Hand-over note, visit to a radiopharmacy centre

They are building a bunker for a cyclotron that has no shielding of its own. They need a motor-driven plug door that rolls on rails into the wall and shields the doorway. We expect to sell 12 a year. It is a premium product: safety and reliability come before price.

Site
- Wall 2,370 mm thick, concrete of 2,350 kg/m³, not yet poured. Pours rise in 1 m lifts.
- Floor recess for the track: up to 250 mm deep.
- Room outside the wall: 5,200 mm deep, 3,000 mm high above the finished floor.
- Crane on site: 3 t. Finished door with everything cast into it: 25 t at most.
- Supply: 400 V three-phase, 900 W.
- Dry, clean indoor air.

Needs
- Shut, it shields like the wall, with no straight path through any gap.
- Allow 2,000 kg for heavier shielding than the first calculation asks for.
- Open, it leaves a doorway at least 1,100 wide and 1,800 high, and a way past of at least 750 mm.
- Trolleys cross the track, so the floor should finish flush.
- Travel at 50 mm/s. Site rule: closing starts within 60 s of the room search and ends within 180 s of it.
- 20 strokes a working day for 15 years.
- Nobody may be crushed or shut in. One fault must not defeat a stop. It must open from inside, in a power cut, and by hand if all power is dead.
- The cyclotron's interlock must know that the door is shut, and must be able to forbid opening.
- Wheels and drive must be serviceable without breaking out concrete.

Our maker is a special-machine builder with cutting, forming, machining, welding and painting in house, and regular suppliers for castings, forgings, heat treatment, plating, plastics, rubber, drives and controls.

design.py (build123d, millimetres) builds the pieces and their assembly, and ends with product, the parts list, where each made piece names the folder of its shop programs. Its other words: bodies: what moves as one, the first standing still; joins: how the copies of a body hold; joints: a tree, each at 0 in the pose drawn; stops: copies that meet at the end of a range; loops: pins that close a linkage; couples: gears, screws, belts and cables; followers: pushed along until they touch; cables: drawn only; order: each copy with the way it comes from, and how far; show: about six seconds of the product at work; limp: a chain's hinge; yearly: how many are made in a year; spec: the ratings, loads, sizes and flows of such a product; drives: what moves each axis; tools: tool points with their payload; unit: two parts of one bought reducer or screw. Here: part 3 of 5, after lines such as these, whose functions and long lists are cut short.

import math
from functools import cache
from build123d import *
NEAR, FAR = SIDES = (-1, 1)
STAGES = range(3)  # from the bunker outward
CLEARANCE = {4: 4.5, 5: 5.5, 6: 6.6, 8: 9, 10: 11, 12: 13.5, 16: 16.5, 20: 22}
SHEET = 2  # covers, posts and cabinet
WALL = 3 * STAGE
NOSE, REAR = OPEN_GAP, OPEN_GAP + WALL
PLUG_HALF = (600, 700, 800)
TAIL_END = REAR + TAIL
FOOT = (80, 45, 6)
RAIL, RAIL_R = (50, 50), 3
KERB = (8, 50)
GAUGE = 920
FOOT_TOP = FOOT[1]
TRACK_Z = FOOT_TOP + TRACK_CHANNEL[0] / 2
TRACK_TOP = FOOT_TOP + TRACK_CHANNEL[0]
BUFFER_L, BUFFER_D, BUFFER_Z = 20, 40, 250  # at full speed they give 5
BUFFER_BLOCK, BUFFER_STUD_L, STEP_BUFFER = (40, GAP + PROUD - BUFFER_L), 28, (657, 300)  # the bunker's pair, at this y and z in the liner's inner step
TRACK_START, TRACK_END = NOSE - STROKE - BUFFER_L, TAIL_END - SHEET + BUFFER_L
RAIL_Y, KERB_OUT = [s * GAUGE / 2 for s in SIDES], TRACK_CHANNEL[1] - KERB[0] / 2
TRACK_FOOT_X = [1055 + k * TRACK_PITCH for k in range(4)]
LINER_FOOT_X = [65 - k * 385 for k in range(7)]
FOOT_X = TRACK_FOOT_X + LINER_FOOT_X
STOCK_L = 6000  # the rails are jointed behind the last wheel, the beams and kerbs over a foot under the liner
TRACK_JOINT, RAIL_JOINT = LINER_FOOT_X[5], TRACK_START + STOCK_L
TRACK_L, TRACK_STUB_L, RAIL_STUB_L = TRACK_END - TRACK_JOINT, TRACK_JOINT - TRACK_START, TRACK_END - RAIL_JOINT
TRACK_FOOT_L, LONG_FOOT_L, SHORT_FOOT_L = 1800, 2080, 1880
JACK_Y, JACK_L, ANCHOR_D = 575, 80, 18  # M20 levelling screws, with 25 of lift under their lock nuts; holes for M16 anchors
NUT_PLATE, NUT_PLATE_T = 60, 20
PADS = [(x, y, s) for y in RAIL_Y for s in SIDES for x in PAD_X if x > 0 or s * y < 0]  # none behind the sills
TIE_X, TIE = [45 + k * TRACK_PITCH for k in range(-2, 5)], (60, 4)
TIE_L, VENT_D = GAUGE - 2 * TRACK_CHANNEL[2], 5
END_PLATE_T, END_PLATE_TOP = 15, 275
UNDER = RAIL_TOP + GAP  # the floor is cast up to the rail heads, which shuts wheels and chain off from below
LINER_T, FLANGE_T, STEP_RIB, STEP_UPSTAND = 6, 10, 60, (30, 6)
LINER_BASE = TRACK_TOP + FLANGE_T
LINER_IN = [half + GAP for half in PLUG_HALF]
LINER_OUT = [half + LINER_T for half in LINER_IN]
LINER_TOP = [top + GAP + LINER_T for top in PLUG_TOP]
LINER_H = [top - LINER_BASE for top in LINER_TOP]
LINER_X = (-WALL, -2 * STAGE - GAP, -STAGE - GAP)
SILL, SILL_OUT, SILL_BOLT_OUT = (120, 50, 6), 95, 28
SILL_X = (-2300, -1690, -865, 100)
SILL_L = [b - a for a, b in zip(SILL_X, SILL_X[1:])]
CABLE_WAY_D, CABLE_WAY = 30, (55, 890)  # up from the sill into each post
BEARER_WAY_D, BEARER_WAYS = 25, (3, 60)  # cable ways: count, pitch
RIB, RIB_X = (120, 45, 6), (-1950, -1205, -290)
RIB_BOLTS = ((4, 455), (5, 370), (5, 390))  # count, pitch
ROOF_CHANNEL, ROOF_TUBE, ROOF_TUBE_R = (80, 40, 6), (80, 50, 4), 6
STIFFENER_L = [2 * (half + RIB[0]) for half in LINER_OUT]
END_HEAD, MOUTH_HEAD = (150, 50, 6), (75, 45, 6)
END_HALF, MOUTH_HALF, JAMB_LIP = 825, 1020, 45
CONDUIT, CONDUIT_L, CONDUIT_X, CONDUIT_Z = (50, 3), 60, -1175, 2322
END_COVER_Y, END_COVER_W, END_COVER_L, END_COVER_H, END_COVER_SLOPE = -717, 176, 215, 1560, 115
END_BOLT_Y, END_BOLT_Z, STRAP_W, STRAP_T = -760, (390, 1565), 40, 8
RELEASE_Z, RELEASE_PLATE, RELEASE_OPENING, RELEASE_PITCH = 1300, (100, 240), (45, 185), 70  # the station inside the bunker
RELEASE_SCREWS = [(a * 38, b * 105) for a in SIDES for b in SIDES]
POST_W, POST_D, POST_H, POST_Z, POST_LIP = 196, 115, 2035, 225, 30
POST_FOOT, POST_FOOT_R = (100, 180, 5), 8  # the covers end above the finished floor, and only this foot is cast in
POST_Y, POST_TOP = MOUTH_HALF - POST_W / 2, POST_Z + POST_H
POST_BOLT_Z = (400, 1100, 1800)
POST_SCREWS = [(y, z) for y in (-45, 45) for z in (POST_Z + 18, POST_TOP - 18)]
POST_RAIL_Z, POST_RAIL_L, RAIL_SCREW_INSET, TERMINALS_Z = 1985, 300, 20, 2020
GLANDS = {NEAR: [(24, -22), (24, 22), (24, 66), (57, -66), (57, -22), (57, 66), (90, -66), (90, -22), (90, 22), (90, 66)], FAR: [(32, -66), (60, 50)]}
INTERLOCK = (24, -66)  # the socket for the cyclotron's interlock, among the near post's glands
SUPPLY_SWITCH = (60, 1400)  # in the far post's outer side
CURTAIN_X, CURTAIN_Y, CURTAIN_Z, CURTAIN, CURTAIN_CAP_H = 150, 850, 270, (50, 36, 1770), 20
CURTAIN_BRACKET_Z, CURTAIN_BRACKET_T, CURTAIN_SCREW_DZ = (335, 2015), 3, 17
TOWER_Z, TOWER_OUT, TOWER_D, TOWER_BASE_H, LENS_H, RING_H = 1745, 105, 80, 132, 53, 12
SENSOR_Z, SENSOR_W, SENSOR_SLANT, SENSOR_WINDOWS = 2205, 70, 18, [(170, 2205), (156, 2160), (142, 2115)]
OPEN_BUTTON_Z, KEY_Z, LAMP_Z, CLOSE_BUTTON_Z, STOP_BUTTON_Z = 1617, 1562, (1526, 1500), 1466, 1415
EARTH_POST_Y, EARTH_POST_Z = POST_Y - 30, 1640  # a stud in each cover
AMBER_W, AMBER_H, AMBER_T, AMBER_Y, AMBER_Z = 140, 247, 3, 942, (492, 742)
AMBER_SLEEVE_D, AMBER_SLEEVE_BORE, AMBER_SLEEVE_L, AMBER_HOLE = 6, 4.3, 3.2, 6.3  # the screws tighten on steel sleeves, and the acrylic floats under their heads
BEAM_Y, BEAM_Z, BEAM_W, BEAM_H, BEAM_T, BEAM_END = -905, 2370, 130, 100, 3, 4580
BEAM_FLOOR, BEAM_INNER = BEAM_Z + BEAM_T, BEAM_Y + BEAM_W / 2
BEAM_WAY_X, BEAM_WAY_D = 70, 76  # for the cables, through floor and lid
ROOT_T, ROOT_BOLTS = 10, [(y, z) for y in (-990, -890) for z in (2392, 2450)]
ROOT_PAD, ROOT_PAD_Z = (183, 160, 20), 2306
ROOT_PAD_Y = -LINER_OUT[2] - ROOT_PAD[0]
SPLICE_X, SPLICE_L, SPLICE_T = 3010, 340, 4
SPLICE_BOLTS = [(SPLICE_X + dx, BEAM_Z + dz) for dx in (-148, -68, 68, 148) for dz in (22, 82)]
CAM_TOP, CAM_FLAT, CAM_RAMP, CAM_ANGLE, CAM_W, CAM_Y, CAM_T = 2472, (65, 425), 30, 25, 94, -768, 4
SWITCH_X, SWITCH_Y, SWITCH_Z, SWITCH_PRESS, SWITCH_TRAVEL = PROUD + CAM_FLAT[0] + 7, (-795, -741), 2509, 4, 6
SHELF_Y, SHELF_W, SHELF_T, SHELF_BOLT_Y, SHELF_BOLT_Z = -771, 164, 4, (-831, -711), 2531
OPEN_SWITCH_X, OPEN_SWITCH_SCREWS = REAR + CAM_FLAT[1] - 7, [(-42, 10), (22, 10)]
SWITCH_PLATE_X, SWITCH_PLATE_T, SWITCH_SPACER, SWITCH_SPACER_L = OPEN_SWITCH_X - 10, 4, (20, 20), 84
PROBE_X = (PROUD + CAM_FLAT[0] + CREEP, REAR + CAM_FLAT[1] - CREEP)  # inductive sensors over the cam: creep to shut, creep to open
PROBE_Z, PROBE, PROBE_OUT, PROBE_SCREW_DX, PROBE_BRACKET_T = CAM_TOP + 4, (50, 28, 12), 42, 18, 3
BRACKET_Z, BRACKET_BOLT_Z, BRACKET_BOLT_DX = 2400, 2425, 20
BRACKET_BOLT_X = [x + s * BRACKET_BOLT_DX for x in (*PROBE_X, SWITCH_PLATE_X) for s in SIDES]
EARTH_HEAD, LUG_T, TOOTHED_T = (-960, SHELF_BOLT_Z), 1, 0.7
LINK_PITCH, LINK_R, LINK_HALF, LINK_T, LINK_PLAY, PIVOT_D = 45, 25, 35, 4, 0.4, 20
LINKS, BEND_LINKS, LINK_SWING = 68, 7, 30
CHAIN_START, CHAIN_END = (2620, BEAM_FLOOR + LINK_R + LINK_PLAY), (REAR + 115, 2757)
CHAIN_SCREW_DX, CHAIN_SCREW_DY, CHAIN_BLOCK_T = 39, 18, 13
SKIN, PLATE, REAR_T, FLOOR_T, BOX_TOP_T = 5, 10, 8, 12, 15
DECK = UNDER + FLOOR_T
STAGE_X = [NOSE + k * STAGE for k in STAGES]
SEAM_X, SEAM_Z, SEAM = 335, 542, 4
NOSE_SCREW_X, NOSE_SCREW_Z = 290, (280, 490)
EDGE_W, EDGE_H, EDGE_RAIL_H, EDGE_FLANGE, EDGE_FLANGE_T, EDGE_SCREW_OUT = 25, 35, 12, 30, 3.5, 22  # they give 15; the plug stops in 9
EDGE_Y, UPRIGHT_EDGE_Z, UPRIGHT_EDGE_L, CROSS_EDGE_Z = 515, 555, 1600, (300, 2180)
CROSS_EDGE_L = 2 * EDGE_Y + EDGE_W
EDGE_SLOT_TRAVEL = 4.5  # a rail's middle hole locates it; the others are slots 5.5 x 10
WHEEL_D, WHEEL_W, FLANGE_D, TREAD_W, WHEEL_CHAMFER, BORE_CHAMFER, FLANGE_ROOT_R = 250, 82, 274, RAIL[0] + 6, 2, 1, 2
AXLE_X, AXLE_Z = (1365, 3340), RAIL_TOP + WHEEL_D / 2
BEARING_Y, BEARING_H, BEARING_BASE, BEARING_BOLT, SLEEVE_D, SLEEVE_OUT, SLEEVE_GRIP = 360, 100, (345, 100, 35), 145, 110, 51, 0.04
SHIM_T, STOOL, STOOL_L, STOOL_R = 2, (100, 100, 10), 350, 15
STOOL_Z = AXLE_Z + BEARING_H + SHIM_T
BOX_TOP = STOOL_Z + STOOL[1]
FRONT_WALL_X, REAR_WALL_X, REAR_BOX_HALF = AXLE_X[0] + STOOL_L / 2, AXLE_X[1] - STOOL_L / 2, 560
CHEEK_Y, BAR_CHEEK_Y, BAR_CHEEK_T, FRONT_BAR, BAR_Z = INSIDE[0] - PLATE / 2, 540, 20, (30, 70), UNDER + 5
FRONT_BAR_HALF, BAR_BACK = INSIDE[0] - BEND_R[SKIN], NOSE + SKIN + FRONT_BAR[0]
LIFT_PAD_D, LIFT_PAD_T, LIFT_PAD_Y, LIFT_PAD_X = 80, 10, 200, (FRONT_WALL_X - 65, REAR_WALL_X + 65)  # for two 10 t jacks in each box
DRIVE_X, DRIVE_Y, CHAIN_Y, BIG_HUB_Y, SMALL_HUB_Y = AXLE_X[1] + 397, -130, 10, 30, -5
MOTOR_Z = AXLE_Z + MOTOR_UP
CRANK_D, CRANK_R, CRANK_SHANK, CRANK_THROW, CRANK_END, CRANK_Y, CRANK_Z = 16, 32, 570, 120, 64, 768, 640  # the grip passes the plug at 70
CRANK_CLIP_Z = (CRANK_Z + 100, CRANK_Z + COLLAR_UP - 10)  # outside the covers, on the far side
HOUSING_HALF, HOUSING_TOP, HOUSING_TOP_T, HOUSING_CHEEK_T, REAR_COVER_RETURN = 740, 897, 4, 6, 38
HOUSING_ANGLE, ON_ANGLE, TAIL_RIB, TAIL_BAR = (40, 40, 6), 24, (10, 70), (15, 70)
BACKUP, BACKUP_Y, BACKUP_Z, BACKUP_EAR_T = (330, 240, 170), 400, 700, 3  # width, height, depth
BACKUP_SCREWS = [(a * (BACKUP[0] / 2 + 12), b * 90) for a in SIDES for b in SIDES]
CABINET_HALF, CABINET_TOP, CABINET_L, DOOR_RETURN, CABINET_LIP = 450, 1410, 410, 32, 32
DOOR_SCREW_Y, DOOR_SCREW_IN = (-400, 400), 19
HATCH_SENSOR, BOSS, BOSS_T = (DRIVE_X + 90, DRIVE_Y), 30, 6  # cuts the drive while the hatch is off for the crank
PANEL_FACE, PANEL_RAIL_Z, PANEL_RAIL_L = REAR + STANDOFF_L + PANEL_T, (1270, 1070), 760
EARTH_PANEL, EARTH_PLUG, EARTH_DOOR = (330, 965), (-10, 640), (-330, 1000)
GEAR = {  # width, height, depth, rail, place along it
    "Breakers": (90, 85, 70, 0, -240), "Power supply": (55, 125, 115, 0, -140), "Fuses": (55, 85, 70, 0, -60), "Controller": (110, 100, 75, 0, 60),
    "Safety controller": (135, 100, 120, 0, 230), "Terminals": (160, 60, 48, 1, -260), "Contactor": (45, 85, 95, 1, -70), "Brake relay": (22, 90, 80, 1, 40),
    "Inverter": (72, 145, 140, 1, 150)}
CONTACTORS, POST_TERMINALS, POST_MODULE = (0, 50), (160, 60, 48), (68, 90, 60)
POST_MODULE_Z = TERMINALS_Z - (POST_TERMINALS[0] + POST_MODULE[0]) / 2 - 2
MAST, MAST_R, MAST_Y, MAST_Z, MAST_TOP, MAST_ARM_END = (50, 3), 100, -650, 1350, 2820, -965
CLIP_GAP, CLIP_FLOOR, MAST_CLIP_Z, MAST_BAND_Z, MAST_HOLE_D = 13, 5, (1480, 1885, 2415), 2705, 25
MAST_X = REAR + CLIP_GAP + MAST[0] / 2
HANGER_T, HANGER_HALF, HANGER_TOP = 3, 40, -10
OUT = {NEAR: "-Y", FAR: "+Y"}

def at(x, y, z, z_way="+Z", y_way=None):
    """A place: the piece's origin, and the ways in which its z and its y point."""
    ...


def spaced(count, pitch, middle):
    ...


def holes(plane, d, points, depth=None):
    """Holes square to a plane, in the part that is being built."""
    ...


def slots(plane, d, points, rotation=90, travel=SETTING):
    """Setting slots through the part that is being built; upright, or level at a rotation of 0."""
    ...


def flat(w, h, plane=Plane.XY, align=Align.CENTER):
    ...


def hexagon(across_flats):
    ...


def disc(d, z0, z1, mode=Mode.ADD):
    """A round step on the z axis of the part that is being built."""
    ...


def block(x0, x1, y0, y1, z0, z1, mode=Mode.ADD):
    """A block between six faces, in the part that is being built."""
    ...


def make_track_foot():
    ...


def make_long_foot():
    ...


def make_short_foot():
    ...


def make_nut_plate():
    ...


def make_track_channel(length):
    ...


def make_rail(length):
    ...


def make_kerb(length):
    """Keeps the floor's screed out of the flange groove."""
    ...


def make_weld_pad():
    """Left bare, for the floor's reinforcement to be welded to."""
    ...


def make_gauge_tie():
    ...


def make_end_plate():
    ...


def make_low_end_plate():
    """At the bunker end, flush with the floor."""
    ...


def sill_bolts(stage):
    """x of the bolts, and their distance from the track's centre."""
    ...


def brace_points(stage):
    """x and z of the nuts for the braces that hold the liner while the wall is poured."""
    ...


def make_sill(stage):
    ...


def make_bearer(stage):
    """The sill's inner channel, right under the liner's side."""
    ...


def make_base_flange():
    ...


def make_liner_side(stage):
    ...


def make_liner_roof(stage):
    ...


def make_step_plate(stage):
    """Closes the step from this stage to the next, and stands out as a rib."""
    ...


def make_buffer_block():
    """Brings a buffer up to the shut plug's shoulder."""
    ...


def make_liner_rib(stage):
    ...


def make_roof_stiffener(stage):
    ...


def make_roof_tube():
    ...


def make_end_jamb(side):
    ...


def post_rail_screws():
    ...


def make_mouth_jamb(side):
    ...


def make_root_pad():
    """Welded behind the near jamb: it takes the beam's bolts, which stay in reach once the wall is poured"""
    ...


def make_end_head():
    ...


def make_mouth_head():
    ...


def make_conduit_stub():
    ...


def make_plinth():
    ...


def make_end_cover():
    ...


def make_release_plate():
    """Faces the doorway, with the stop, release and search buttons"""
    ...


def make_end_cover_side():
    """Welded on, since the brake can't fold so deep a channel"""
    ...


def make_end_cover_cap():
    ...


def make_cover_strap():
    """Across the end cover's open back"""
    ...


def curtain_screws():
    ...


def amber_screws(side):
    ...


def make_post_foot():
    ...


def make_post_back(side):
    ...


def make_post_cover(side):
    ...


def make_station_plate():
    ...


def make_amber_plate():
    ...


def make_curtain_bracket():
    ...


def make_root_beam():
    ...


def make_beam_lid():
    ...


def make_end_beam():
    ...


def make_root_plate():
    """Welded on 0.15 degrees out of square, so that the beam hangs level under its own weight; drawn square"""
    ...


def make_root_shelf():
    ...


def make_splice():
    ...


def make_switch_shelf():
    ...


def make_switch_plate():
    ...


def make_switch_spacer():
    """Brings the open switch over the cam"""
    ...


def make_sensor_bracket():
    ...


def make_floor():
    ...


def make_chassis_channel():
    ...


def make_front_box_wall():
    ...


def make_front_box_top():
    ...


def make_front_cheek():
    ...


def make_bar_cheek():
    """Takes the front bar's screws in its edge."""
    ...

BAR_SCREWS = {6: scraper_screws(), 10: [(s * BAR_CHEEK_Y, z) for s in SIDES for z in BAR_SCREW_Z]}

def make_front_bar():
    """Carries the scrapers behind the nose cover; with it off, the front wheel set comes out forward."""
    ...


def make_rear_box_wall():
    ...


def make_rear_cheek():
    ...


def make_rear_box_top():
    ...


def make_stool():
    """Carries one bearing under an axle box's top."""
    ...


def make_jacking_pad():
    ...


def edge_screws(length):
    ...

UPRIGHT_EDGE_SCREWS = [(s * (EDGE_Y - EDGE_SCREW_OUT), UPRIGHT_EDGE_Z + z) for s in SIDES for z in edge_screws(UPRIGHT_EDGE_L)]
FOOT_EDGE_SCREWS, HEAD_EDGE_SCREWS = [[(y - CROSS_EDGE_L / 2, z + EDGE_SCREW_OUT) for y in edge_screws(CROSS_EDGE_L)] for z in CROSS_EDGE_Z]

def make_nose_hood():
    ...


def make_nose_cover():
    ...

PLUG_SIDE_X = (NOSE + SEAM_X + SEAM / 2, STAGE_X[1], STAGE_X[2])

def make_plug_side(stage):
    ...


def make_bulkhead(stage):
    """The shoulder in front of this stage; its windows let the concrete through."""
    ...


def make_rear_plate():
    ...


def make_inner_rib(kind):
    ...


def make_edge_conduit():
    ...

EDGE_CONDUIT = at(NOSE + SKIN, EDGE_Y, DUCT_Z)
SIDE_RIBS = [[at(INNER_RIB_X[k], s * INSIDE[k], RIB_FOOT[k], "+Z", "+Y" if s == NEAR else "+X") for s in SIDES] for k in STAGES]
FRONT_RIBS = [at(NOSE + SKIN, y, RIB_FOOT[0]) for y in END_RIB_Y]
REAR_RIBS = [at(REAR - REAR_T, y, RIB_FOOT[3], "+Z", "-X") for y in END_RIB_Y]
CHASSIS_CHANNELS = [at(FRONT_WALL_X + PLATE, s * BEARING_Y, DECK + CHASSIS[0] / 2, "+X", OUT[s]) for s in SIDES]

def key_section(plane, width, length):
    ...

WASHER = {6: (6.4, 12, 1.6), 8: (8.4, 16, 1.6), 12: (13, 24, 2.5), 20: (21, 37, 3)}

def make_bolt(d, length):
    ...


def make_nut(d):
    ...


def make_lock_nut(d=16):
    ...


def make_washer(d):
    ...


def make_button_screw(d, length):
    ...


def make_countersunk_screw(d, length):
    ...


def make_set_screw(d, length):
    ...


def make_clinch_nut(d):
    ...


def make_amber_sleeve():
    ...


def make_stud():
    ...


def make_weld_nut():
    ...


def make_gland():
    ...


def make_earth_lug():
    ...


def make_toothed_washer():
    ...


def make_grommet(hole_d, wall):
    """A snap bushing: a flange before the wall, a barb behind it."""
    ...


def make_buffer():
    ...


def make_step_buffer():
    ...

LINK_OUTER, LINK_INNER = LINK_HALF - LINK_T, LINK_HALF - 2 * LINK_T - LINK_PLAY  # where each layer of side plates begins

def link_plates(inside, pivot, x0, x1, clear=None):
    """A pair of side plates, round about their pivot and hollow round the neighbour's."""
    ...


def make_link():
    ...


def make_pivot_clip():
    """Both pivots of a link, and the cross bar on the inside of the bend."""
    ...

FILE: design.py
def chain_end(inside, way, floor):
    """An end bracket of the chain, which reaches from the pivot along way, and is screwed on by its floor."""
    x0, x1 = sorted((0, way * 50))
    with BuildPart() as end:
        extrude(link_plates(inside, 0, x0, x1), LINK_T / 2, both=True)
        block(way * 28, way * 50, -inside - LINK_T, inside + LINK_T, floor, floor + CHAIN_BLOCK_T)
        for y in spaced(4, 13, 0):
            block(way * 50, way * 62, y - 3.5, y + 3.5, floor + CHAIN_BLOCK_T - 5, floor + CHAIN_BLOCK_T)  # comb for cable ties
        holes(Plane.XY, 6, [(way * CHAIN_SCREW_DX, s * CHAIN_SCREW_DY) for s in SIDES])
    return end.part


def make_fixed_chain_end():
    return chain_end(LINK_INNER, -1, -LINK_R - LINK_PLAY)


def make_moving_chain_end():
    return chain_end(LINK_OUTER, 1, -LINK_R)


def chain_pivots(turns):
    """x, z and heading of each link's first pivot, and of the last one."""
    (x, z), heading, pivots = CHAIN_START, 0, []
    for turn in turns:
        heading += turn
        pivots.append((x, z, heading))
        x, z = x + LINK_PITCH * math.cos(math.radians(heading)), z + LINK_PITCH * math.sin(math.radians(heading))
    return [*pivots, (x, z, 180)]


def chain_turns(travel):
    """The angle at each pivot: a straight run in the beam, the bend, and a cambered run up to the mast."""
    lying, rise = 42 + travel / (2 * LINK_PITCH), 10
    for _ in range(60):
        free = LINKS - lying - BEND_LINKS
        turns = [(180 - rise) / BEND_LINKS * max(0, min(k + 1, lying + BEND_LINKS) - max(k, lying)) + 0.75 * rise / free * min(1,
            max(0, k + 1 - lying - BEND_LINKS))
                 for k in range(LINKS)]
        x, z, _ = chain_pivots(turns)[-1]
        lying += (CHAIN_END[0] + travel - x) / (2 * LINK_PITCH)
        rise += math.degrees((CHAIN_END[1] - z) / (free * LINK_PITCH))
    return turns


TURNS = chain_turns(0)
PIVOTS = chain_pivots(TURNS)
LINK_PLACES = [Location((x, BEAM_Y, z), (0, -heading, 0)) for x, z, heading in PIVOTS]


# ---------------------------------------------------------------- Bought electrical parts

@cache
def make_din_rail(length):
    """Top-hat rail 35 x 7.5, EN 60715."""
    with BuildPart() as rail:
        block(-13.5, 13.5, 0, 7.5, -length / 2, length / 2)
        block(-17.5, 17.5, 6.5, 7.5, -length / 2, length / 2)
        block(-12.5, 12.5, 1, 7.5, -length / 2, length / 2, Mode.SUBTRACT)
        holes(Plane.XZ, CLEARANCE[5], [(0, s * (length / 2 - RAIL_SCREW_INSET)) for s in SIDES])
    return rail.part


@cache
def make_rail_unit(width, height, depth):
    """A unit for the top-hat rail, with a row of screw terminals on each shoulder."""
    shoulder = 0.7 * depth
    with BuildPart() as unit:
        block(-height / 2, height / 2, 4.5, shoulder, -width / 2, width / 2)
        block(14 - height / 2, height / 2 - 14, shoulder, depth, -width / 2, width / 2)
        block(-17.5, 17.5, 6.5, 7.5, -width / 2, width / 2, Mode.SUBTRACT)
        block(-17, 17, 4.5, 6.5, -width / 2, width / 2, Mode.SUBTRACT)
        holes(Plane.XZ.offset(-shoulder), 6, [(s * (height / 2 - 7), z) for s in SIDES for z in spaced(width // 11, 11, 0)], 4)
    return unit.part


@cache
def make_curtain_housing():
    with BuildPart() as housing:
        with BuildSketch():
            RectangleRounded(*CURTAIN[:2], 4)
        extrude(amount=CURTAIN[2])
        holes(Plane.XZ.offset(CURTAIN[1] / 2), 6, [(0, z - CURTAIN_Z) for z in CURTAIN_BRACKET_Z], 12)
    return housing.part


@cache
def make_curtain_window():
    """Each bar sends and receives along the track, to a mirror column on the room's back wall; lenses and mirrors are left out"""
    with BuildPart() as window:
        block(CURTAIN[0] / 2, CURTAIN[0] / 2 + 10, -9, 9, 0, CURTAIN[2])
        fillet(window.edges().filter_by(Axis.Z).group_by(Axis.X)[-1], 3)
    return window.part


@cache
def make_curtain_cap():
    with BuildPart() as cap:
        with BuildSketch():
            with Locations((5, 0)):
                RectangleRounded(CURTAIN[0] + 10, CURTAIN[1], 4)
        extrude(amount=CURTAIN_CAP_H)
    return cap.part


@cache
def make_curtain_plug():
    """Keyed M12 connector."""
    with BuildPart() as plug:
        disc(20, 0, 45)
        chamfer(plug.edges().sort_by(Axis.Z)[-1], 4)
    return plug.part


@cache
def make_edge_rail(length):
    """A safety edge's aluminium rail; x points away from the door, and its screw flange lies toward +y."""
    with BuildPart() as rail:
        block(0, EDGE_RAIL_H, -EDGE_W / 2, EDGE_W / 2, 0, length)
        block(0, EDGE_FLANGE_T, 0, EDGE_FLANGE, 0, length)
        block(2, EDGE_RAIL_H, 2 - EDGE_W / 2, EDGE_W / 2 - 2, 0, length, Mode.SUBTRACT)
        holes(Plane.YZ, CLEARANCE[5], [(EDGE_SCREW_OUT, length / 2)])
        slots(Plane.YZ, CLEARANCE[5], [(EDGE_SCREW_OUT, z) for z in edge_screws(length) if z != length / 2], travel=EDGE_SLOT_TRAVEL)
    return rail.part


@cache
def make_edge_rubber(length):
    """The hollow profile with the switching strip in it, drawn solid"""
    with BuildPart() as rubber:
        block(EDGE_RAIL_H, EDGE_H, -EDGE_W / 2, EDGE_W / 2, 0, length)
        fillet(rubber.edges().filter_by(Axis.Z).group_by(Axis.X)[-1], 11)
        block(2, EDGE_RAIL_H, 2 - EDGE_W / 2, EDGE_W / 2 - 2, 0, length)
    return rubber.part


def make_backup_unit():
    """z runs out from the rear plate, y up."""
    width, height, depth = BACKUP
    with BuildPart() as unit:
        extrude(flat(width, height), depth)
        fillet(unit.edges().filter_by(Axis.Z), 4)
        extrude(flat(width + 48, height - 30), BACKUP_EAR_T)
        holes(Plane.XY, CLEARANCE[6], BACKUP_SCREWS)
    return unit.part


def make_interlock_socket():
    with BuildPart() as socket:
        extrude(hexagon(19), 4)
        disc(15, 4, 18)
        disc(12, 8, 18, Mode.SUBTRACT)
        block(5, 7, -1, 1, 8, 18)  # its key
        threaded_neck()
    return socket.part


def threaded_neck():
    """M16 x 1.5 neck through the panel, with the lead's way."""
    disc(16, -13, 0)
    disc(8, -13, 0, Mode.SUBTRACT)


@cache
def make_tower_base():
    """Wall bracket, terminal element and sounder; z runs out from the post, y up."""
    with BuildPart() as base:
        with BuildSketch(Plane.XY.offset(TOWER_OUT)):
            Polygon((0, -15), (TOWER_D / 2 - 8, -15), (TOWER_D / 2, -5), (TOWER_D / 2, 64), (TOWER_D / 2 - 2, 67), (TOWER_D / 2, 70),
                    (TOWER_D / 2, TOWER_BASE_H), (0, TOWER_BASE_H), align=None)
        revolve(axis=Axis((0, 0, TOWER_OUT), (0, 1, 0)))
        disc(56, 0, 24)
        disc(24, 0, TOWER_OUT)
        threaded_neck()
    return base.part


@cache
def make_tower_lens():
    with BuildPart() as lens:
        disc(TOWER_D - 4, 0, LENS_H)
    return lens.part


@cache
def make_tower_ring():
    with BuildPart() as ring:
        disc(TOWER_D, 0, RING_H)
        chamfer(ring.edges().filter_by(GeomType.CIRCLE), 1.5)
    return ring.part


@cache
def make_tower_cap():
    with BuildPart() as cap:
        disc(TOWER_D - 2, 0, 12)
        fillet(cap.edges().sort_by(Axis.Z)[-1], 4)
    return cap.part


def make_sensor_head():
    """z runs out from the post, y up."""
    with BuildPart() as head:
        with BuildSketch(Plane.ZY) as outline:
            Polygon((6, -108), (92, -126), (92, 18), (6 + 140 * math.tan(math.radians(SENSOR_SLANT)), 32), align=None)
            fillet(outline.vertices(), 8)
        extrude(amount=SENSOR_W / 2, both=True)
        disc(30, 0, 60)
        threaded_neck()
    return head.part


@cache
def make_sensor_window():
    with BuildPart() as window:
        extrude(key_section(Plane.XY, 11, 36), 1)
    return window.part


def button_body():
    disc(22, -14, 0)
    disc(20, -48, -14)


@cache
def make_push_button():
    with BuildPart() as button:
        disc(30, 0, 7)
        disc(23, 7, 11)
        fillet(button.edges().sort_by(Axis.Z)[-1], 2)
        button_body()
    return button.part


def make_key_switch():
    with BuildPart() as switch:
        disc(30, 0, 7)
        disc(22, 7, 14)
        block(-1.5, 1.5, -10, 10, 14, 30)
        button_body()
    return switch.part


@cache
def make_pilot_lamp():
    with BuildPart() as lamp:
        disc(20, 0, 8)
        fillet(lamp.edges().sort_by(Axis.Z)[-1], 5)
        disc(12, -14, 0)
        disc(10, -35, -14)
    return lamp.part


@cache
def make_stop_collar():
    with BuildPart() as collar:
        disc(56, 0, 2)
        disc(34, 2, 20)
        button_body()
    return collar.part


@cache
def make_stop_head():
    with BuildPart() as head:
        disc(40, 27, 45)
        fillet(head.edges().sort_by(Axis.Z)[-1], 6)
        disc(24, 20, 27)
    return head.part


@cache
def make_ring_nut(d):
    with BuildPart() as nut:
        disc(d + 7, 0, 6)
        Hole(d / 2)
    return nut.part


PLUNGER_D, PLUNGER_Z, SHUT_SWITCH_H = 8, CAM_TOP - SWITCH_PRESS, 92


def switch_neck():
    disc(16, -16, 0)
    disc(PLUNGER_D + 0.1, -16, 10, Mode.SUBTRACT)


@cache
def make_shut_switch():
    with BuildPart() as switch:
        block(-30, 30, -18, 18, 0, SHUT_SWITCH_H - 20)
        fillet(switch.edges().filter_by(Axis.Z), 4)
        disc(20, 0, SHUT_SWITCH_H)
        switch_neck()
    return switch.part


def make_open_switch():
    with BuildPart() as switch:
        block(-50, 30, -15, 15, -2, 62)
        fillet(switch.edges().filter_by(Axis.Y), 3)
        with Locations((-62, 0, 14)):
            Cylinder(10, 26, rotation=(0, 90, 0))
        switch_neck()
        holes(Plane.XZ.offset(15), 5, OPEN_SWITCH_SCREWS, 12)
    return switch.part


@cache
def make_plunger():
    with BuildPart() as plunger:
        disc(PLUNGER_D, 8, SWITCH_Z - PLUNGER_Z + 4)
        with Locations((0, 0, 6)):
            Cylinder(6, 9, rotation=(90, 0, 0))
    return plunger.part


@cache
def make_position_sensor():
    with BuildPart() as sensor:
        extrude(flat(*PROBE[:2]), PROBE[2])
        fillet(sensor.edges().filter_by(Axis.Z), 3)
        holes(Plane.XY.offset(PROBE[2]), 4, [(s * PROBE_SCREW_DX, 0) for s in SIDES], 10)
    return sensor.part


def make_hatch_sensor():
    with BuildPart() as sensor:
        extrude(hexagon(17), 4)
        disc(12, -BOSS_T - 1, 40)
    return sensor.part


@cache
def make_main_switch_handle():
    with BuildPart() as handle:
        extrude(flat(65, 65), 4)
        disc(54, 4, 18)
        block(-6, 6, -27, 27, 18, 34)
        disc(22, -14, 0)
    return handle.part


@cache
def make_main_switch():
    with BuildPart() as switch:
        extrude(flat(48, 56), 65)
        fillet(switch.edges().filter_by(Axis.Z), 3)
        Hole(22 / 2, 14)
    return switch.part


# ---------------------------------------------------------------- Places

POST_FACE, POST_INSIDE = POST_D, POST_D - SHEET
STATION_FACE, END_COVER_X = POST_FACE + SHEET, -WALL - END_COVER_L
RELEASE_X, RELEASE_Y = END_COVER_X + END_COVER_L / 2, END_COVER_Y + END_COVER_W / 2
INSIDE_STOP_Z, _, SEARCH_Z = INSIDE_BUTTON_Z = spaced(3, RELEASE_PITCH, RELEASE_Z)
JACKS = [(x, s * JACK_Y) for x in FOOT_X for s in SIDES]
SILL_HOLES = [(x, s * y) for s in SIDES for k in STAGES for x, y in sill_bolts(k)]
WAY_X = spaced(*BEARER_WAYS, SILL_X[2] + SILL_L[2] / 2)
RIB_HOLES = [(RIB_X[k] - RIB[1] / 2, LINER_OUT[k] + RIB[0], LINER_BASE + z) for k in STAGES for z in spaced(*RIB_BOLTS[k], LINER_H[k] / 2)]
EARTH_BOLTS = [at(0, *EARTH_HEAD, "+X"), at(REAR, *EARTH_PLUG, "+X"), at(PANEL_FACE, *EARTH_PANEL, "+X", "+Y")]
EARTH_STUDS = [*[at(POST_INSIDE, s * EARTH_POST_Y, EARTH_POST_Z, "-X", "-Z") for s in SIDES], at(TAIL_END - SHEET, *EARTH_DOOR, "-X", "-Z")]
BRACKET_SEATS = [(x, BEAM_INNER + (PROBE_BRACKET_T if k < 2 * len(PROBE_X) else SWITCH_PLATE_T)) for k, x in enumerate(BRACKET_BOLT_X)]
BEARINGS = [(x, s) for x in AXLE_X for s in SIDES]
BEARING_PLACES = [at(x, s * BEARING_Y, AXLE_Z, OUT[s]) for x, s in BEARINGS]

BEARING_HOLES = [(x + a * BEARING_BOLT, s * BEARING_Y) for x, s in BEARINGS for a in SIDES]
BEARING_SEAT = AXLE_Z + BEARING_H - BEARING_BASE[2]
CAP_PLACES = [at(x, s * (GAUGE + WHEEL_W) / 2, AXLE_Z, OUT[s]) for x, s in BEARINGS]
AXLE_SPROCKET, DRIVE_SPROCKET = at(AXLE_X[1], CHAIN_Y, AXLE_Z, "+Y"), at(DRIVE_X, CHAIN_Y, AXLE_Z, "+Y")
REDUCER, MOTOR = at(DRIVE_X, DRIVE_Y, AXLE_Z), at(DRIVE_X, DRIVE_Y, MOTOR_Z)
CRANK_X, TAIL_BAR_X = REAR + CLIP_GAP + CRANK_D / 2, TAIL_END - SHEET - TAIL_BAR[0] / 2
WALL_CLIPS = [(MAST_Y, z) for z in MAST_CLIP_Z] + [(CRANK_Y, z) for z in CRANK_CLIP_Z]
CRANK_GRIP = at(CRANK_X + CRANK_THROW, CRANK_Y, CRANK_Z + CRANK_SHANK + CRANK_END)
UPRIGHT_EDGES = [at(NOSE, -EDGE_Y, UPRIGHT_EDGE_Z + UPRIGHT_EDGE_L, "-Z", "+Y"), at(NOSE, EDGE_Y, UPRIGHT_EDGE_Z, "+Z", "-Y")]
CROSS_EDGES = [at(NOSE, -CROSS_EDGE_L / 2, z, "+Y", "+Z") for z in CROSS_EDGE_Z]
MAST_CLAMPS = [at(MAST_X, MAST_Y, z, "+X", "+Y") for z in MAST_CLIP_Z]
DOOR_SCREWS = [(y, z) for z in (HOUSING_TOP + DOOR_SCREW_IN, CABINET_TOP - DOOR_SCREW_IN) for y in DOOR_SCREW_Y]
POST_GLANDS, INTERLOCK_AT = [(x, s * POST_Y + y) for s in SIDES for x, y in GLANDS[s]], (INTERLOCK[0], INTERLOCK[1] - POST_Y)
CURTAIN_TOP, TOWER_X = CURTAIN_Z + CURTAIN[2], POST_FACE + TOWER_OUT
PANEL_RAILS = [at(PANEL_FACE, 0, z, "+Y", "+X") for z in PANEL_RAIL_Z]
SPACER_Y = BEAM_INNER + SWITCH_PLATE_T + SWITCH_SPACER[0] / 2
OPEN_SWITCH_Y = SPACER_Y + SWITCH_SPACER[0] / 2 + 15


def sills(stage):
    return [at(SILL_X[stage + (s == FAR)], s * (LINER_OUT[stage] + SILL_OUT), TRACK_Z, "+X" if s == NEAR else "-X", OUT[s]) for s in SIDES]


def bearers(stage):
    return [at(SILL_X[stage], s * LINER_IN[stage], TRACK_Z, "+X", OUT[s]) for s in SIDES]


def liner_sides(stage):
    return [at(LINER_X[stage], s * (LINER_IN[stage] + LINER_T / 2), LINER_BASE) for s in SIDES]


def liner_ribs(stage):
    y = LINER_OUT[stage] + RIB[0] / 2
    return [at(RIB_X[stage], -y, LINER_TOP[stage], "-Z", "-X"), at(RIB_X[stage], y, LINER_BASE, "+Z", "-X")]


def roof_stiffener(stage):
    return at(RIB_X[stage], -STIFFENER_L[stage] / 2, LINER_TOP[stage] + ROOF_CHANNEL[0] / 2, "+Y", "-X")


def plug_sides(stage):
    return [at(PLUG_SIDE_X[stage], s * (PLUG_HALF[stage] - SKIN / 2), UNDER) for s in SIDES]


def tier(side, k, up=0):
    """The k-th storey of a signal tower."""
    return at(TOWER_X, side * POST_Y, TOWER_Z + TOWER_BASE_H + k * (LENS_H + RING_H) + up)


def on_station(z):
    return at(STATION_FACE, -POST_Y, z, "+X")


def on_inside_station(z):
    return at(RELEASE_X, RELEASE_Y + SHEET, z, "+Y")


def on_post_rail(side, z):
    return at(SHEET, side * POST_Y, z, "+Z", "+X")


def in_post(side, z):
    return at(POST_INSIDE, side * POST_Y, z, "-X")


def on_rail(name, along=0):
    *_, rail, y = GEAR[name]
    return at(PANEL_FACE, y + along, PANEL_RAIL_Z[rail], "+Y", "+X")


def make_gear(name):
    return make_rail_unit(*GEAR[name][:3])


if __name__ == "__main__":
    assembly = Compound(children=[
        *[at(x, -TRACK_FOOT_L / 2, FOOT_TOP, "+Y", "-Z") * make_track_foot() for x in TRACK_FOOT_X],  # Track foot
        *[at(x, -LONG_FOOT_L / 2, FOOT_TOP, "+Y", "-Z") * make_long_foot() for x in LINER_FOOT_X[:3]],  # Long foot
        *[at(x, -SHORT_FOOT_L / 2, FOOT_TOP, "+Y", "-Z") * make_short_foot() for x in LINER_FOOT_X[3:]],  # Short foot
        *[at(x, y, FOOT_TOP - FOOT[2] - NUT_PLATE_T) * make_nut_plate() for x, y in JACKS],  # Jack plate
        *[at(x, y, JACK_L) * make_set_screw(20, JACK_L) for x, y in JACKS],  # Levelling screw
        *[at(x, y, FOOT_TOP) * make_lock_nut(20) for x, y in JACKS],  # Levelling nut
        *[at(TRACK_JOINT, y, TRACK_Z, "+X", OUT[s]) * make_track_channel(TRACK_L) for y in RAIL_Y for s in SIDES],  # Track channel
        *[at(TRACK_START, y, TRACK_Z, "+X", OUT[s]) * make_track_channel(TRACK_STUB_L) for y in RAIL_Y for s in SIDES],  # Channel stub
        *[at(TRACK_START, y, TRACK_TOP + RAIL[1] / 2, "+X") * make_rail(STOCK_L) for y in RAIL_Y],  # Rail
        *[at(RAIL_JOINT, y, TRACK_TOP + RAIL[1] / 2, "+X") * make_rail(RAIL_STUB_L) for y in RAIL_Y],  # Rail stub
        *[at(TRACK_JOINT, y + s * KERB_OUT, TRACK_TOP + KERB[1] / 2, "+X") * make_kerb(TRACK_L) for y in RAIL_Y for s in SIDES],  # Kerb
        *[at(TRACK_START, y + s * KERB_OUT, TRACK_TOP + KERB[1] / 2, "+X") * make_kerb(TRACK_STUB_L) for y in RAIL_Y for s in SIDES],  # Kerb stub
        *[at(x, y + s * KERB_OUT, TRACK_Z) * make_weld_pad() for x, y, s in PADS],  # Weld pad
        *[at(x, -TIE_L / 2, TRACK_Z, "+Y", "+Z") * make_gauge_tie() for x in TIE_X],  # Gauge tie
        *[at(TRACK_START - END_PLATE_T, y, FOOT_TOP) * make_low_end_plate() for y in RAIL_Y],  # Low end plate
        *[at(TRACK_END, y, FOOT_TOP) * make_end_plate() for y in RAIL_Y],  # End plate
        *[at(TRACK_END, y, BUFFER_Z, "-X") * make_buffer() for y in RAIL_Y],  # Buffer
        *[at(TRACK_END + END_PLATE_T, y, BUFFER_Z, "+X") * make_bolt(10, 25) for y in RAIL_Y],  # Buffer bolt
        *[place * make_sill(0) for place in sills(0)],  # Inner sill
        *[place * make_sill(1) for place in sills(1)],  # Middle sill
        *[place * make_sill(2) for place in sills(2)],  # Outer sill
        *[place * make_bearer(0) for place in bearers(0)],  # Inner bearer
        *[place * make_bearer(1) for place in bearers(1)],  # Middle bearer
        *[place * make_bearer(2) for place in bearers(2)],  # Outer bearer
        *[at(x, s * LINER_IN[2], TRACK_Z, OUT[s]) * make_grommet(BEARER_WAY_D, SILL[2]) for s in SIDES for x in WAY_X],  # Bearer grommet
        *[at(x, y, LINER_BASE) * make_bolt(12, 35) for x, y in SILL_HOLES],  # Sill bolt
        *[at(x, y, TRACK_TOP - SILL[2], "-Z") * make_washer(12) for x, y in SILL_HOLES],  # Sill washer
        *[at(x, y, TRACK_TOP - SILL[2] - WASHER[12][2], "-Z") * make_nut(12) for x, y in SILL_HOLES],  # Sill nut

        *[at(0, 0, TRACK_TOP + FLANGE_T / 2, way, OUT[s]) * make_base_flange() for s, way in zip(SIDES, ("-Z", "+Z"))],  # Base flange
        *[place * make_liner_side(0) for place in liner_sides(0)],  # Inner liner side
        *[place * make_liner_side(1) for place in liner_sides(1)],  # Middle liner side
        *[place * make_liner_side(2) for place in liner_sides(2)],  # Outer liner side
        at(LINER_X[0], 0, LINER_TOP[0]) * make_liner_roof(0),  # Inner liner roof-1
        at(LINER_X[1], 0, LINER_TOP[1]) * make_liner_roof(1),  # Middle liner roof-1
        at(LINER_X[2], 0, LINER_TOP[2]) * make_liner_roof(2),  # Outer liner roof-1
        at(LINER_X[1], 0, LINER_BASE) * make_step_plate(0),  # Inner step plate-1
        at(LINER_X[2], 0, LINER_BASE) * make_step_plate(1),  # Outer step plate-1
        *[at(LINER_X[1], s * STEP_BUFFER[0], STEP_BUFFER[1], "+X") * make_buffer_block() for s in SIDES],  # Buffer block
        *[at(LINER_X[1] + BUFFER_BLOCK[1], s * STEP_BUFFER[0], STEP_BUFFER[1], "+X") * make_step_buffer() for s in SIDES],  # Step buffer
        *[place * make_liner_rib(0) for place in liner_ribs(0)],  # Inner liner rib
        *[place * make_liner_rib(1) for place in liner_ribs(1)],  # Middle liner rib
        *[place * make_liner_rib(2) for place in liner_ribs(2)],  # Outer liner rib
        roof_stiffener(0) * make_roof_stiffener(0),  # Inner roof stiffener-1
        roof_stiffener(1) * make_roof_stiffener(1),  # Middle roof stiffener-1
        at(RIB_X[2] - RIB[1] / 2, -STIFFENER_L[2] / 2, LINER_TOP[2] + ROOF_TUBE[1] / 2, "+Y") * make_roof_tube(),  # Roof tube-1
        at(LINER_T - WALL, -LINER_OUT[0], LINER_BASE) * make_end_jamb(NEAR),  # Near end jamb-1
        at(LINER_T - WALL, LINER_OUT[0], LINER_BASE) * make_end_jamb(FAR),  # Far end jamb-1
        at(0, -LINER_OUT[2], LINER_BASE) * make_mouth_jamb(NEAR),  # Near mouth jamb-1
        at(0, LINER_OUT[2], LINER_BASE) * make_mouth_jamb(FAR),  # Far mouth jamb-1
        at(-LINER_T, ROOT_PAD_Y, ROOT_PAD_Z) * make_root_pad(),  # Root pad-1
        at(-WALL, -END_HALF, LINER_TOP[0] + END_HEAD[0] / 2, "+Y", "+X") * make_end_head(),  # End head-1
        at(0, MOUTH_HALF, LINER_TOP[2] + MOUTH_HEAD[0] / 2, "-Y", "-X") * make_mouth_head(),  # Mouth head-1
        at(CONDUIT_X, -LINER_OUT[1], CONDUIT_Z, "-Y") * make_conduit_stub(),  # Conduit stub-1
        *[at(x, s * y, z, OUT[s]) * make_bolt(10, 16) for s in SIDES for x, y, z in RIB_HOLES],  # Rib bolt
        *[at(x, s * (y - RIB[2]), z, OUT[-s]) * make_nut(10) for s in SIDES for x, y, z in RIB_HOLES],  # Rib nut
        *[at(x, s * LINER_OUT[k], z, OUT[s]) * make_weld_nut() for s in SIDES for k in STAGES for x, z in brace_points(k)],  # Brace nut
        at(END_COVER_X, END_COVER_Y - END_COVER_W / 2, LINER_BASE, "+X", "+Y") * make_plinth(),  # Plinth-1
        at(END_COVER_X, END_COVER_Y, LINER_BASE) * make_end_cover(),  # End cover-1
        at(END_COVER_X, RELEASE_Y, LINER_BASE) * make_end_cover_side(),  # End cover side-1
        at(END_COVER_X, END_COVER_Y, LINER_BASE + END_COVER_H) * make_end_cover_cap(),  # End cover cap-1
        *[at(-WALL, END_COVER_Y, z) * make_cover_strap() for z in END_BOLT_Z],  # Cover strap
        *[at(LINER_T - WALL, END_BOLT_Y, z, "+X") * make_bolt(8, 16) for z in END_BOLT_Z],  # End cover bolt
        at(RELEASE_X, RELEASE_Y, RELEASE_Z) * make_release_plate(),  # Release plate-1
        *[at(RELEASE_X + x, RELEASE_Y - SHEET, RELEASE_Z + z, "-Y") * make_clinch_nut(5) for x, z in RELEASE_SCREWS],  # Release clinch nut
        *[at(RELEASE_X + x, RELEASE_Y + SHEET, RELEASE_Z + z, "+Y") * make_button_screw(5, 8) for x, z in RELEASE_SCREWS],  # Release screw
        on_inside_station(RELEASE_Z) * make_push_button(),  # Release button-1
        on_inside_station(SEARCH_Z) * make_push_button(),  # Search button-1
        on_inside_station(INSIDE_STOP_Z) * make_stop_collar(),  # Inside stop button-1
        on_inside_station(INSIDE_STOP_Z) * make_stop_head(),  # Inside stop mushroom-1
        *[at(RELEASE_X, RELEASE_Y, z, "-Y") * make_ring_nut(22) for z in INSIDE_BUTTON_Z],  # Release nut

        *[at(POST_FOOT[0] / 2, s * POST_Y, LINER_BASE) * make_post_foot() for s in SIDES],  # Post foot
        *[at(CABLE_WAY[0], s * CABLE_WAY[1], LINER_BASE, "-Z") * make_grommet(CABLE_WAY_D, FLANGE_T) for s in SIDES],  # Foot grommet
        at(0, -POST_Y, POST_Z) * make_post_back(NEAR),  # Near post back-1
        at(0, POST_Y, POST_Z) * make_post_back(FAR),  # Far post back-1
        at(0, -POST_Y, POST_Z) * make_post_cover(NEAR),  # Near post cover-1
        at(0, POST_Y, POST_Z) * make_post_cover(FAR),  # Far post cover-1
        *[at(SHEET, s * POST_Y, z, "+X") * make_bolt(6, 8) for s in SIDES for z in POST_BOLT_Z],  # Post bolt
        *[at(POST_INSIDE - SHEET, s * POST_Y + y, z, "-X") * make_clinch_nut(5) for s in SIDES for y, z in POST_SCREWS],  # Post clinch nut
        *[at(POST_FACE, s * POST_Y + y, z, "+X") * make_button_screw(5, 8) for s in SIDES for y, z in POST_SCREWS],  # Post screw
        *[at(x, y, POST_TOP) * make_gland() for x, y in POST_GLANDS],  # Post gland
        *[at(x, y, POST_TOP - SHEET, "-Z") * make_lock_nut() for x, y in POST_GLANDS],  # Post gland nut
        at(*INTERLOCK_AT, POST_TOP) * make_interlock_socket(),  # Interlock socket-1
        at(*INTERLOCK_AT, POST_TOP - SHEET, "-Z") * make_lock_nut(),  # Interlock nut-1
        *[at(CABLE_WAY[0], s * CABLE_WAY[1], POST_Z + SHEET, "-Z") * make_grommet(CABLE_WAY_D, SHEET) for s in SIDES],  # Post grommet
        *[on_post_rail(s, POST_RAIL_Z) * make_din_rail(POST_RAIL_L) for s in SIDES],  # Post rail
        *[at(SHEET + 1, s * POST_Y, z, "+X") * make_button_screw(5, 8) for s in SIDES for z in post_rail_screws()],  # Post rail screw
        *[on_post_rail(s, TERMINALS_Z) * make_rail_unit(*POST_TERMINALS) for s in SIDES],  # Post terminals
        on_post_rail(NEAR, POST_MODULE_Z) * make_rail_unit(*POST_MODULE),  # Post module-1
        at(SUPPLY_SWITCH[0], MOUTH_HALF, SUPPLY_SWITCH[1], "+Y") * make_main_switch_handle(),  # Supply switch handle-1
        at(SUPPLY_SWITCH[0], MOUTH_HALF - SHEET, SUPPLY_SWITCH[1], "-Y") * make_main_switch(),  # Supply switch-1
        *[at(POST_FACE, s * AMBER_Y, z) * make_amber_plate() for s in SIDES for z in AMBER_Z],  # Amber plate
        *[at(POST_INSIDE, y, z, "-X") * make_clinch_nut(4) for s in SIDES for y, z in amber_screws(s)],  # Amber clinch nut
        *[at(POST_FACE, y, z, "+X") * make_amber_sleeve() for s in SIDES for y, z in amber_screws(s)],  # Amber sleeve
        *[at(POST_FACE + AMBER_SLEEVE_L, y, z, "+X") * make_button_screw(4, 8) for s in SIDES for y, z in amber_screws(s)],  # Amber screw
        *[at(POST_FACE, s * CURTAIN_Y, z) * make_curtain_bracket() for s in SIDES for z in CURTAIN_BRACKET_Z],  # Curtain bracket
        *[at(POST_INSIDE, s * CURTAIN_Y, z, "-X") * make_clinch_nut(5) for s in SIDES for z in curtain_screws()],  # Bracket clinch nut
        *[at(POST_FACE + CURTAIN_BRACKET_T, s * CURTAIN_Y, z, "+X") * make_button_screw(5, 8) for s in SIDES for z in curtain_screws()],  # Bracket screw
        *[at(CURTAIN_X, s * CURTAIN_Y, CURTAIN_Z) * make_curtain_housing() for s in SIDES],  # Curtain housing
        *[at(CURTAIN_X, s * CURTAIN_Y, CURTAIN_Z) * make_curtain_window() for s in SIDES],  # Curtain window
        *[at(CURTAIN_X, s * CURTAIN_Y, z) * make_curtain_cap() for s in SIDES for z in (CURTAIN_Z - CURTAIN_CAP_H, CURTAIN_TOP)],  # Curtain cap
        *[at(CURTAIN_X, s * CURTAIN_Y, CURTAIN_TOP + CURTAIN_CAP_H) * make_curtain_plug() for s in SIDES],  # Curtain connector
        *[at(CURTAIN_X, s * CURTAIN_Y - CURTAIN[1] / 2 - CURTAIN_BRACKET_T, z, "-Y") * make_bolt(6, 12) for s in SIDES for z in CURTAIN_BRACKET_Z],  # Curtain bolt
        *[at(POST_FACE, s * POST_Y, TOWER_Z, "+X") * make_tower_base() for s in SIDES],  # Tower base
        *[in_post(s, TOWER_Z) * make_lock_nut() for s in SIDES],  # Tower nut
        *[tier(s, k) * make_tower_lens() for s, k in ((NEAR, 0), (FAR, 1))],  # Yellow lamp
        tier(FAR, 0) * make_tower_lens(),  # Green lamp-1
        tier(FAR, 2) * make_tower_lens(),  # Orange lamp-1
        tier(FAR, 3) * make_tower_lens(),  # Red lamp-1
        *[tier(FAR, k, LENS_H) * make_tower_ring() for k in range(3)],  # Tower ring
        *[tier(s, k, LENS_H) * make_tower_cap() for s, k in ((NEAR, 0), (FAR, 3))],  # Tower cap
        at(POST_FACE, -POST_Y, SENSOR_Z, "+X") * make_sensor_head(),  # Sensor head-1
        *[at(x, -POST_Y - SENSOR_W / 2, z, "-Y") * Rot(0, 0, -SENSOR_SLANT) * make_sensor_window() for x, z in SENSOR_WINDOWS],  # Sensor window
        in_post(NEAR, SENSOR_Z) * make_lock_nut(),  # Sensor nut-1
        at(POST_FACE, -POST_Y, POST_Z) * make_station_plate(),  # Station plate-1
        on_station(OPEN_BUTTON_Z) * make_push_button(),  # Open button-1
        on_station(KEY_Z) * make_key_switch(),  # Key switch-1
        on_station(CLOSE_BUTTON_Z) * make_push_button(),  # Close button-1
        on_station(STOP_BUTTON_Z) * make_stop_collar(),  # Stop button-1
        on_station(STOP_BUTTON_Z) * make_stop_head(),  # Stop mushroom-1
        *[on_station(z) * make_pilot_lamp() for z in LAMP_Z],  # Pilot lamp
        *[in_post(NEAR, z) * make_ring_nut(22) for z in (OPEN_BUTTON_Z, KEY_Z, CLOSE_BUTTON_Z, STOP_BUTTON_Z)],  # Button nut
        *[in_post(NEAR, z) * make_ring_nut(12) for z in LAMP_Z],  # Lamp nut

        at(0, BEAM_Y, BEAM_Z) * make_root_plate(),  # Root plate-1
        at(ROOT_T, BEAM_Y, BEAM_Z) * make_root_beam(),  # Root beam-1
        at(ROOT_T, BEAM_Y, BEAM_Z) * make_root_shelf(),  # Root shelf-1
        at(ROOT_T, BEAM_Y, BEAM_Z + BEAM_H) * make_beam_lid(),  # Beam lid-1
        *[at(BEAM_WAY_X, BEAM_Y, z, way) * make_grommet(BEAM_WAY_D, BEAM_T) for z, way in ((BEAM_Z, "+Z"), (BEAM_Z + BEAM_H, "-Z"))],  # Beam grommet
        at(SPLICE_X + 1, BEAM_Y, BEAM_Z) * make_end_beam(),  # End beam-1
        at(SPLICE_X, BEAM_Y, BEAM_Z) * make_splice(),  # Splice-1
        *[at(ROOT_T, y, z, "+X") * make_bolt(10, 30) for y, z in ROOT_BOLTS],  # Root bolt
        *[at(x, BEAM_Y + s * (BEAM_W / 2 + SPLICE_T), z, OUT[s]) * make_bolt(8, 16) for s in SIDES for x, z in SPLICE_BOLTS],  # Splice bolt
        *[at(x, BEAM_Y + s * (BEAM_W / 2 - BEAM_T), z, OUT[-s]) * make_nut(8) for s in SIDES for x, z in SPLICE_BOLTS],  # Splice nut
        at(0, SHELF_Y, SWITCH_Z) * make_switch_shelf(),  # Switch shelf-1
        *[at(SHELF_T, y, SHELF_BOLT_Z, "+X") * make_washer(6) for y in SHELF_BOLT_Y],  # Shelf washer
        *[at(SHELF_T + WASHER[6][2], y, SHELF_BOLT_Z, "+X") * make_bolt(6, 12) for y in SHELF_BOLT_Y],  # Shelf bolt
        *[at(SWITCH_X, y, SWITCH_Z) * make_shut_switch() for y in SWITCH_Y],  # Shut switch
        *[at(SWITCH_X, y, PLUNGER_Z) * make_plunger() for y in SWITCH_Y],  # Shut plunger
        *[at(SWITCH_X, y, SWITCH_Z - SHELF_T, "-Z") * make_lock_nut() for y in SWITCH_Y],  # Switch nut
        at(SWITCH_PLATE_X, BEAM_INNER, BRACKET_Z) * make_switch_plate(),  # Switch plate-1
        at(SWITCH_PLATE_X - SWITCH_SPACER_L / 2, SPACER_Y, SWITCH_Z + OPEN_SWITCH_SCREWS[0][1], "+X") * make_switch_spacer(),  # Switch spacer-1
        at(OPEN_SWITCH_X, OPEN_SWITCH_Y, SWITCH_Z) * make_open_switch(),  # Open switch-1
        at(OPEN_SWITCH_X, OPEN_SWITCH_Y, CAM_TOP) * make_plunger(),  # Open plunger-1
        *[at(OPEN_SWITCH_X + x, BEAM_INNER, SWITCH_Z + z, "-Y") * make_button_screw(5, 35) for x, z in OPEN_SWITCH_SCREWS],  # Switch screw
        *[at(x, BEAM_INNER, BRACKET_Z) * make_sensor_bracket() for x in PROBE_X],  # Sensor bracket
        *[at(x, BEAM_INNER + PROBE_OUT, PROBE_Z) * make_position_sensor() for x in PROBE_X],  # Position sensor
        *[at(x + s * PROBE_SCREW_DX, BEAM_INNER + PROBE_OUT, PROBE_Z + PROBE[2] + PROBE_BRACKET_T) * make_button_screw(4, 12) for x in PROBE_X for s in SIDES],  # Position sensor screw
        *[at(x, y, BRACKET_BOLT_Z, "+Y") * make_washer(6) for x, y in BRACKET_SEATS],  # Beam washer
        *[at(x, y + WASHER[6][2], BRACKET_BOLT_Z, "+Y") * make_bolt(6, 12) for x, y in BRACKET_SEATS],  # Beam bolt
        *[at(x, BEAM_INNER - BEAM_T, BRACKET_BOLT_Z, "-Y") * make_clinch_nut(6) for x in BRACKET_BOLT_X],  # Beam clinch nut
        *[place * make_earth_lug() for place in EARTH_BOLTS + EARTH_STUDS],  # Earth lug
        *[place * at(0, 0, LUG_T) * make_toothed_washer() for place in EARTH_BOLTS + EARTH_STUDS],  # Toothed washer
        *[place * at(0, 0, LUG_T + TOOTHED_T) * make_bolt(6, 8) for place in EARTH_BOLTS],  # Earth bolt
        *[place * at(0, 0, -SHEET) * make_stud() for place in EARTH_STUDS],  # Earth stud
        *[place * at(0, 0, LUG_T + TOOTHED_T) * make_nut(6) for place in EARTH_STUDS],  # Earth nut
        at(CHAIN_START[0], BEAM_Y, CHAIN_START[1]) * make_fixed_chain_end(),  # Fixed chain end-1
        LINK_PLACES[-1] * make_moving_chain_end(),  # Moving chain end-1
        *[place * make_link() for place in LINK_PLACES[:-1]],  # Chain link
        *[place * make_pivot_clip() for place in LINK_PLACES],  # Pivot clip
        *[at(CHAIN_START[0] - CHAIN_SCREW_DX, BEAM_Y + s * CHAIN_SCREW_DY, BEAM_Z, "-Z") * make_button_screw(6, 16) for s in SIDES],  # Fixed end screw
        *[at(CHAIN_END[0] - CHAIN_SCREW_DX, BEAM_Y + s * CHAIN_SCREW_DY, CHAIN_END[1] + LINK_R + HANGER_T) * make_button_screw(6, 16) for s in SIDES],  # Moving end screw

        at(NOSE, 0, UNDER) * make_floor(),  # Floor-1
        *[place * make_chassis_channel() for place in CHASSIS_CHANNELS],  # Chassis channel
        at(FRONT_WALL_X, 0, UNDER) * make_front_box_wall(),  # Front box wall-1
        at(NOSE + SKIN, 0, BOX_TOP) * make_front_box_top(),  # Front box top-1
        *[at(BAR_BACK, s * CHEEK_Y, BAR_Z) * make_front_cheek() for s in SIDES],  # Front cheek
        *[at(BAR_BACK, s * BAR_CHEEK_Y, BAR_Z) * make_bar_cheek() for s in SIDES],  # Bar cheek
        at(BAR_BACK - FRONT_BAR[0] / 2, -FRONT_BAR_HALF, BAR_Z + FRONT_BAR[1] / 2, "+Y") * make_front_bar(),  # Front bar-1
        *[at(NOSE + SKIN, y, z, "-X") * make_countersunk_screw(10, 45) for y, z in BAR_SCREWS[10]],  # Bar screw
        at(REAR_WALL_X, 0, DECK) * make_rear_box_wall(),  # Rear box wall-1
        *[at(REAR_WALL_X, s * (REAR_BOX_HALF + PLATE / 2), DECK) * make_rear_cheek() for s in SIDES],  # Rear cheek
        at(REAR_WALL_X - PLATE, 0, BOX_TOP) * make_rear_box_top(),  # Rear box top-1

        *[at(x - STOOL_L / 2, s * BEARING_Y, STOOL_Z + STOOL[1] / 2, "+X") * make_stool() for x, s in BEARINGS],  # Stool
        *[at(x, y, STOOL_Z + STOOL[2]) * make_nut_plate() for x, y in BEARING_HOLES],  # Stool nut plate
        *[at(x, s * LIFT_PAD_Y, BOX_TOP) * make_jacking_pad() for x in LIFT_PAD_X for s in SIDES],  # Jacking pad
        at(STAGE_X[1], 0, DECK) * make_bulkhead(1),  # Middle bulkhead-1
        at(STAGE_X[2], 0, DECK) * make_bulkhead(2),  # Rear bulkhead-1
        at(REAR, 0, DECK) * make_rear_plate(),  # Rear plate-1
        *[place * make_plug_side(0) for place in plug_sides(0)],  # Nose side
        *[place * make_plug_side(1) for place in plug_sides(1)],  # Middle side
        *[place * make_plug_side(2) for place in plug_sides(2)],  # Rear side
        at(NOSE, 0, SEAM_Z + SEAM / 2) * make_nose_hood(),  # Nose hood-1
        at(NOSE, 0, UNDER) * make_nose_cover(),  # Nose cover-1
        *[at(NOSE + NOSE_SCREW_X, s * PLUG_HALF[0], z, OUT[s]) * make_button_screw(6, 12) for s in SIDES for z in NOSE_SCREW_Z],  # Nose screw
        *[place * make_edge_rail(UPRIGHT_EDGE_L) for place in UPRIGHT_EDGES],  # Upright edge rail
        *[place * make_edge_rubber(UPRIGHT_EDGE_L) for place in UPRIGHT_EDGES],  # Upright edge rubber
        *[place * make_edge_rail(CROSS_EDGE_L) for place in CROSS_EDGES],  # Cross edge rail
        *[place * make_edge_rubber(CROSS_EDGE_L) for place in CROSS_EDGES],  # Cross edge rubber
        *[at(NOSE - EDGE_FLANGE_T, y, z, "-X") * make_button_screw(5, 8) for y, z in UPRIGHT_EDGE_SCREWS + FOOT_EDGE_SCREWS + HEAD_EDGE_SCREWS],  # Edge screw
        EDGE_CONDUIT * make_edge_conduit(),  # Edge conduit-1
        *[place * make_inner_rib(0) for place in SIDE_RIBS[0] + FRONT_RIBS],  # Nose rib
        *[place * make_inner_rib(1) for place in SIDE_RIBS[1]],  # Middle rib
        *[place * make_inner_rib(2) for place in SIDE_RIBS[2]],  # Rear rib
        *[place * make_inner_rib(3) for place in REAR_RIBS],  # Back rib
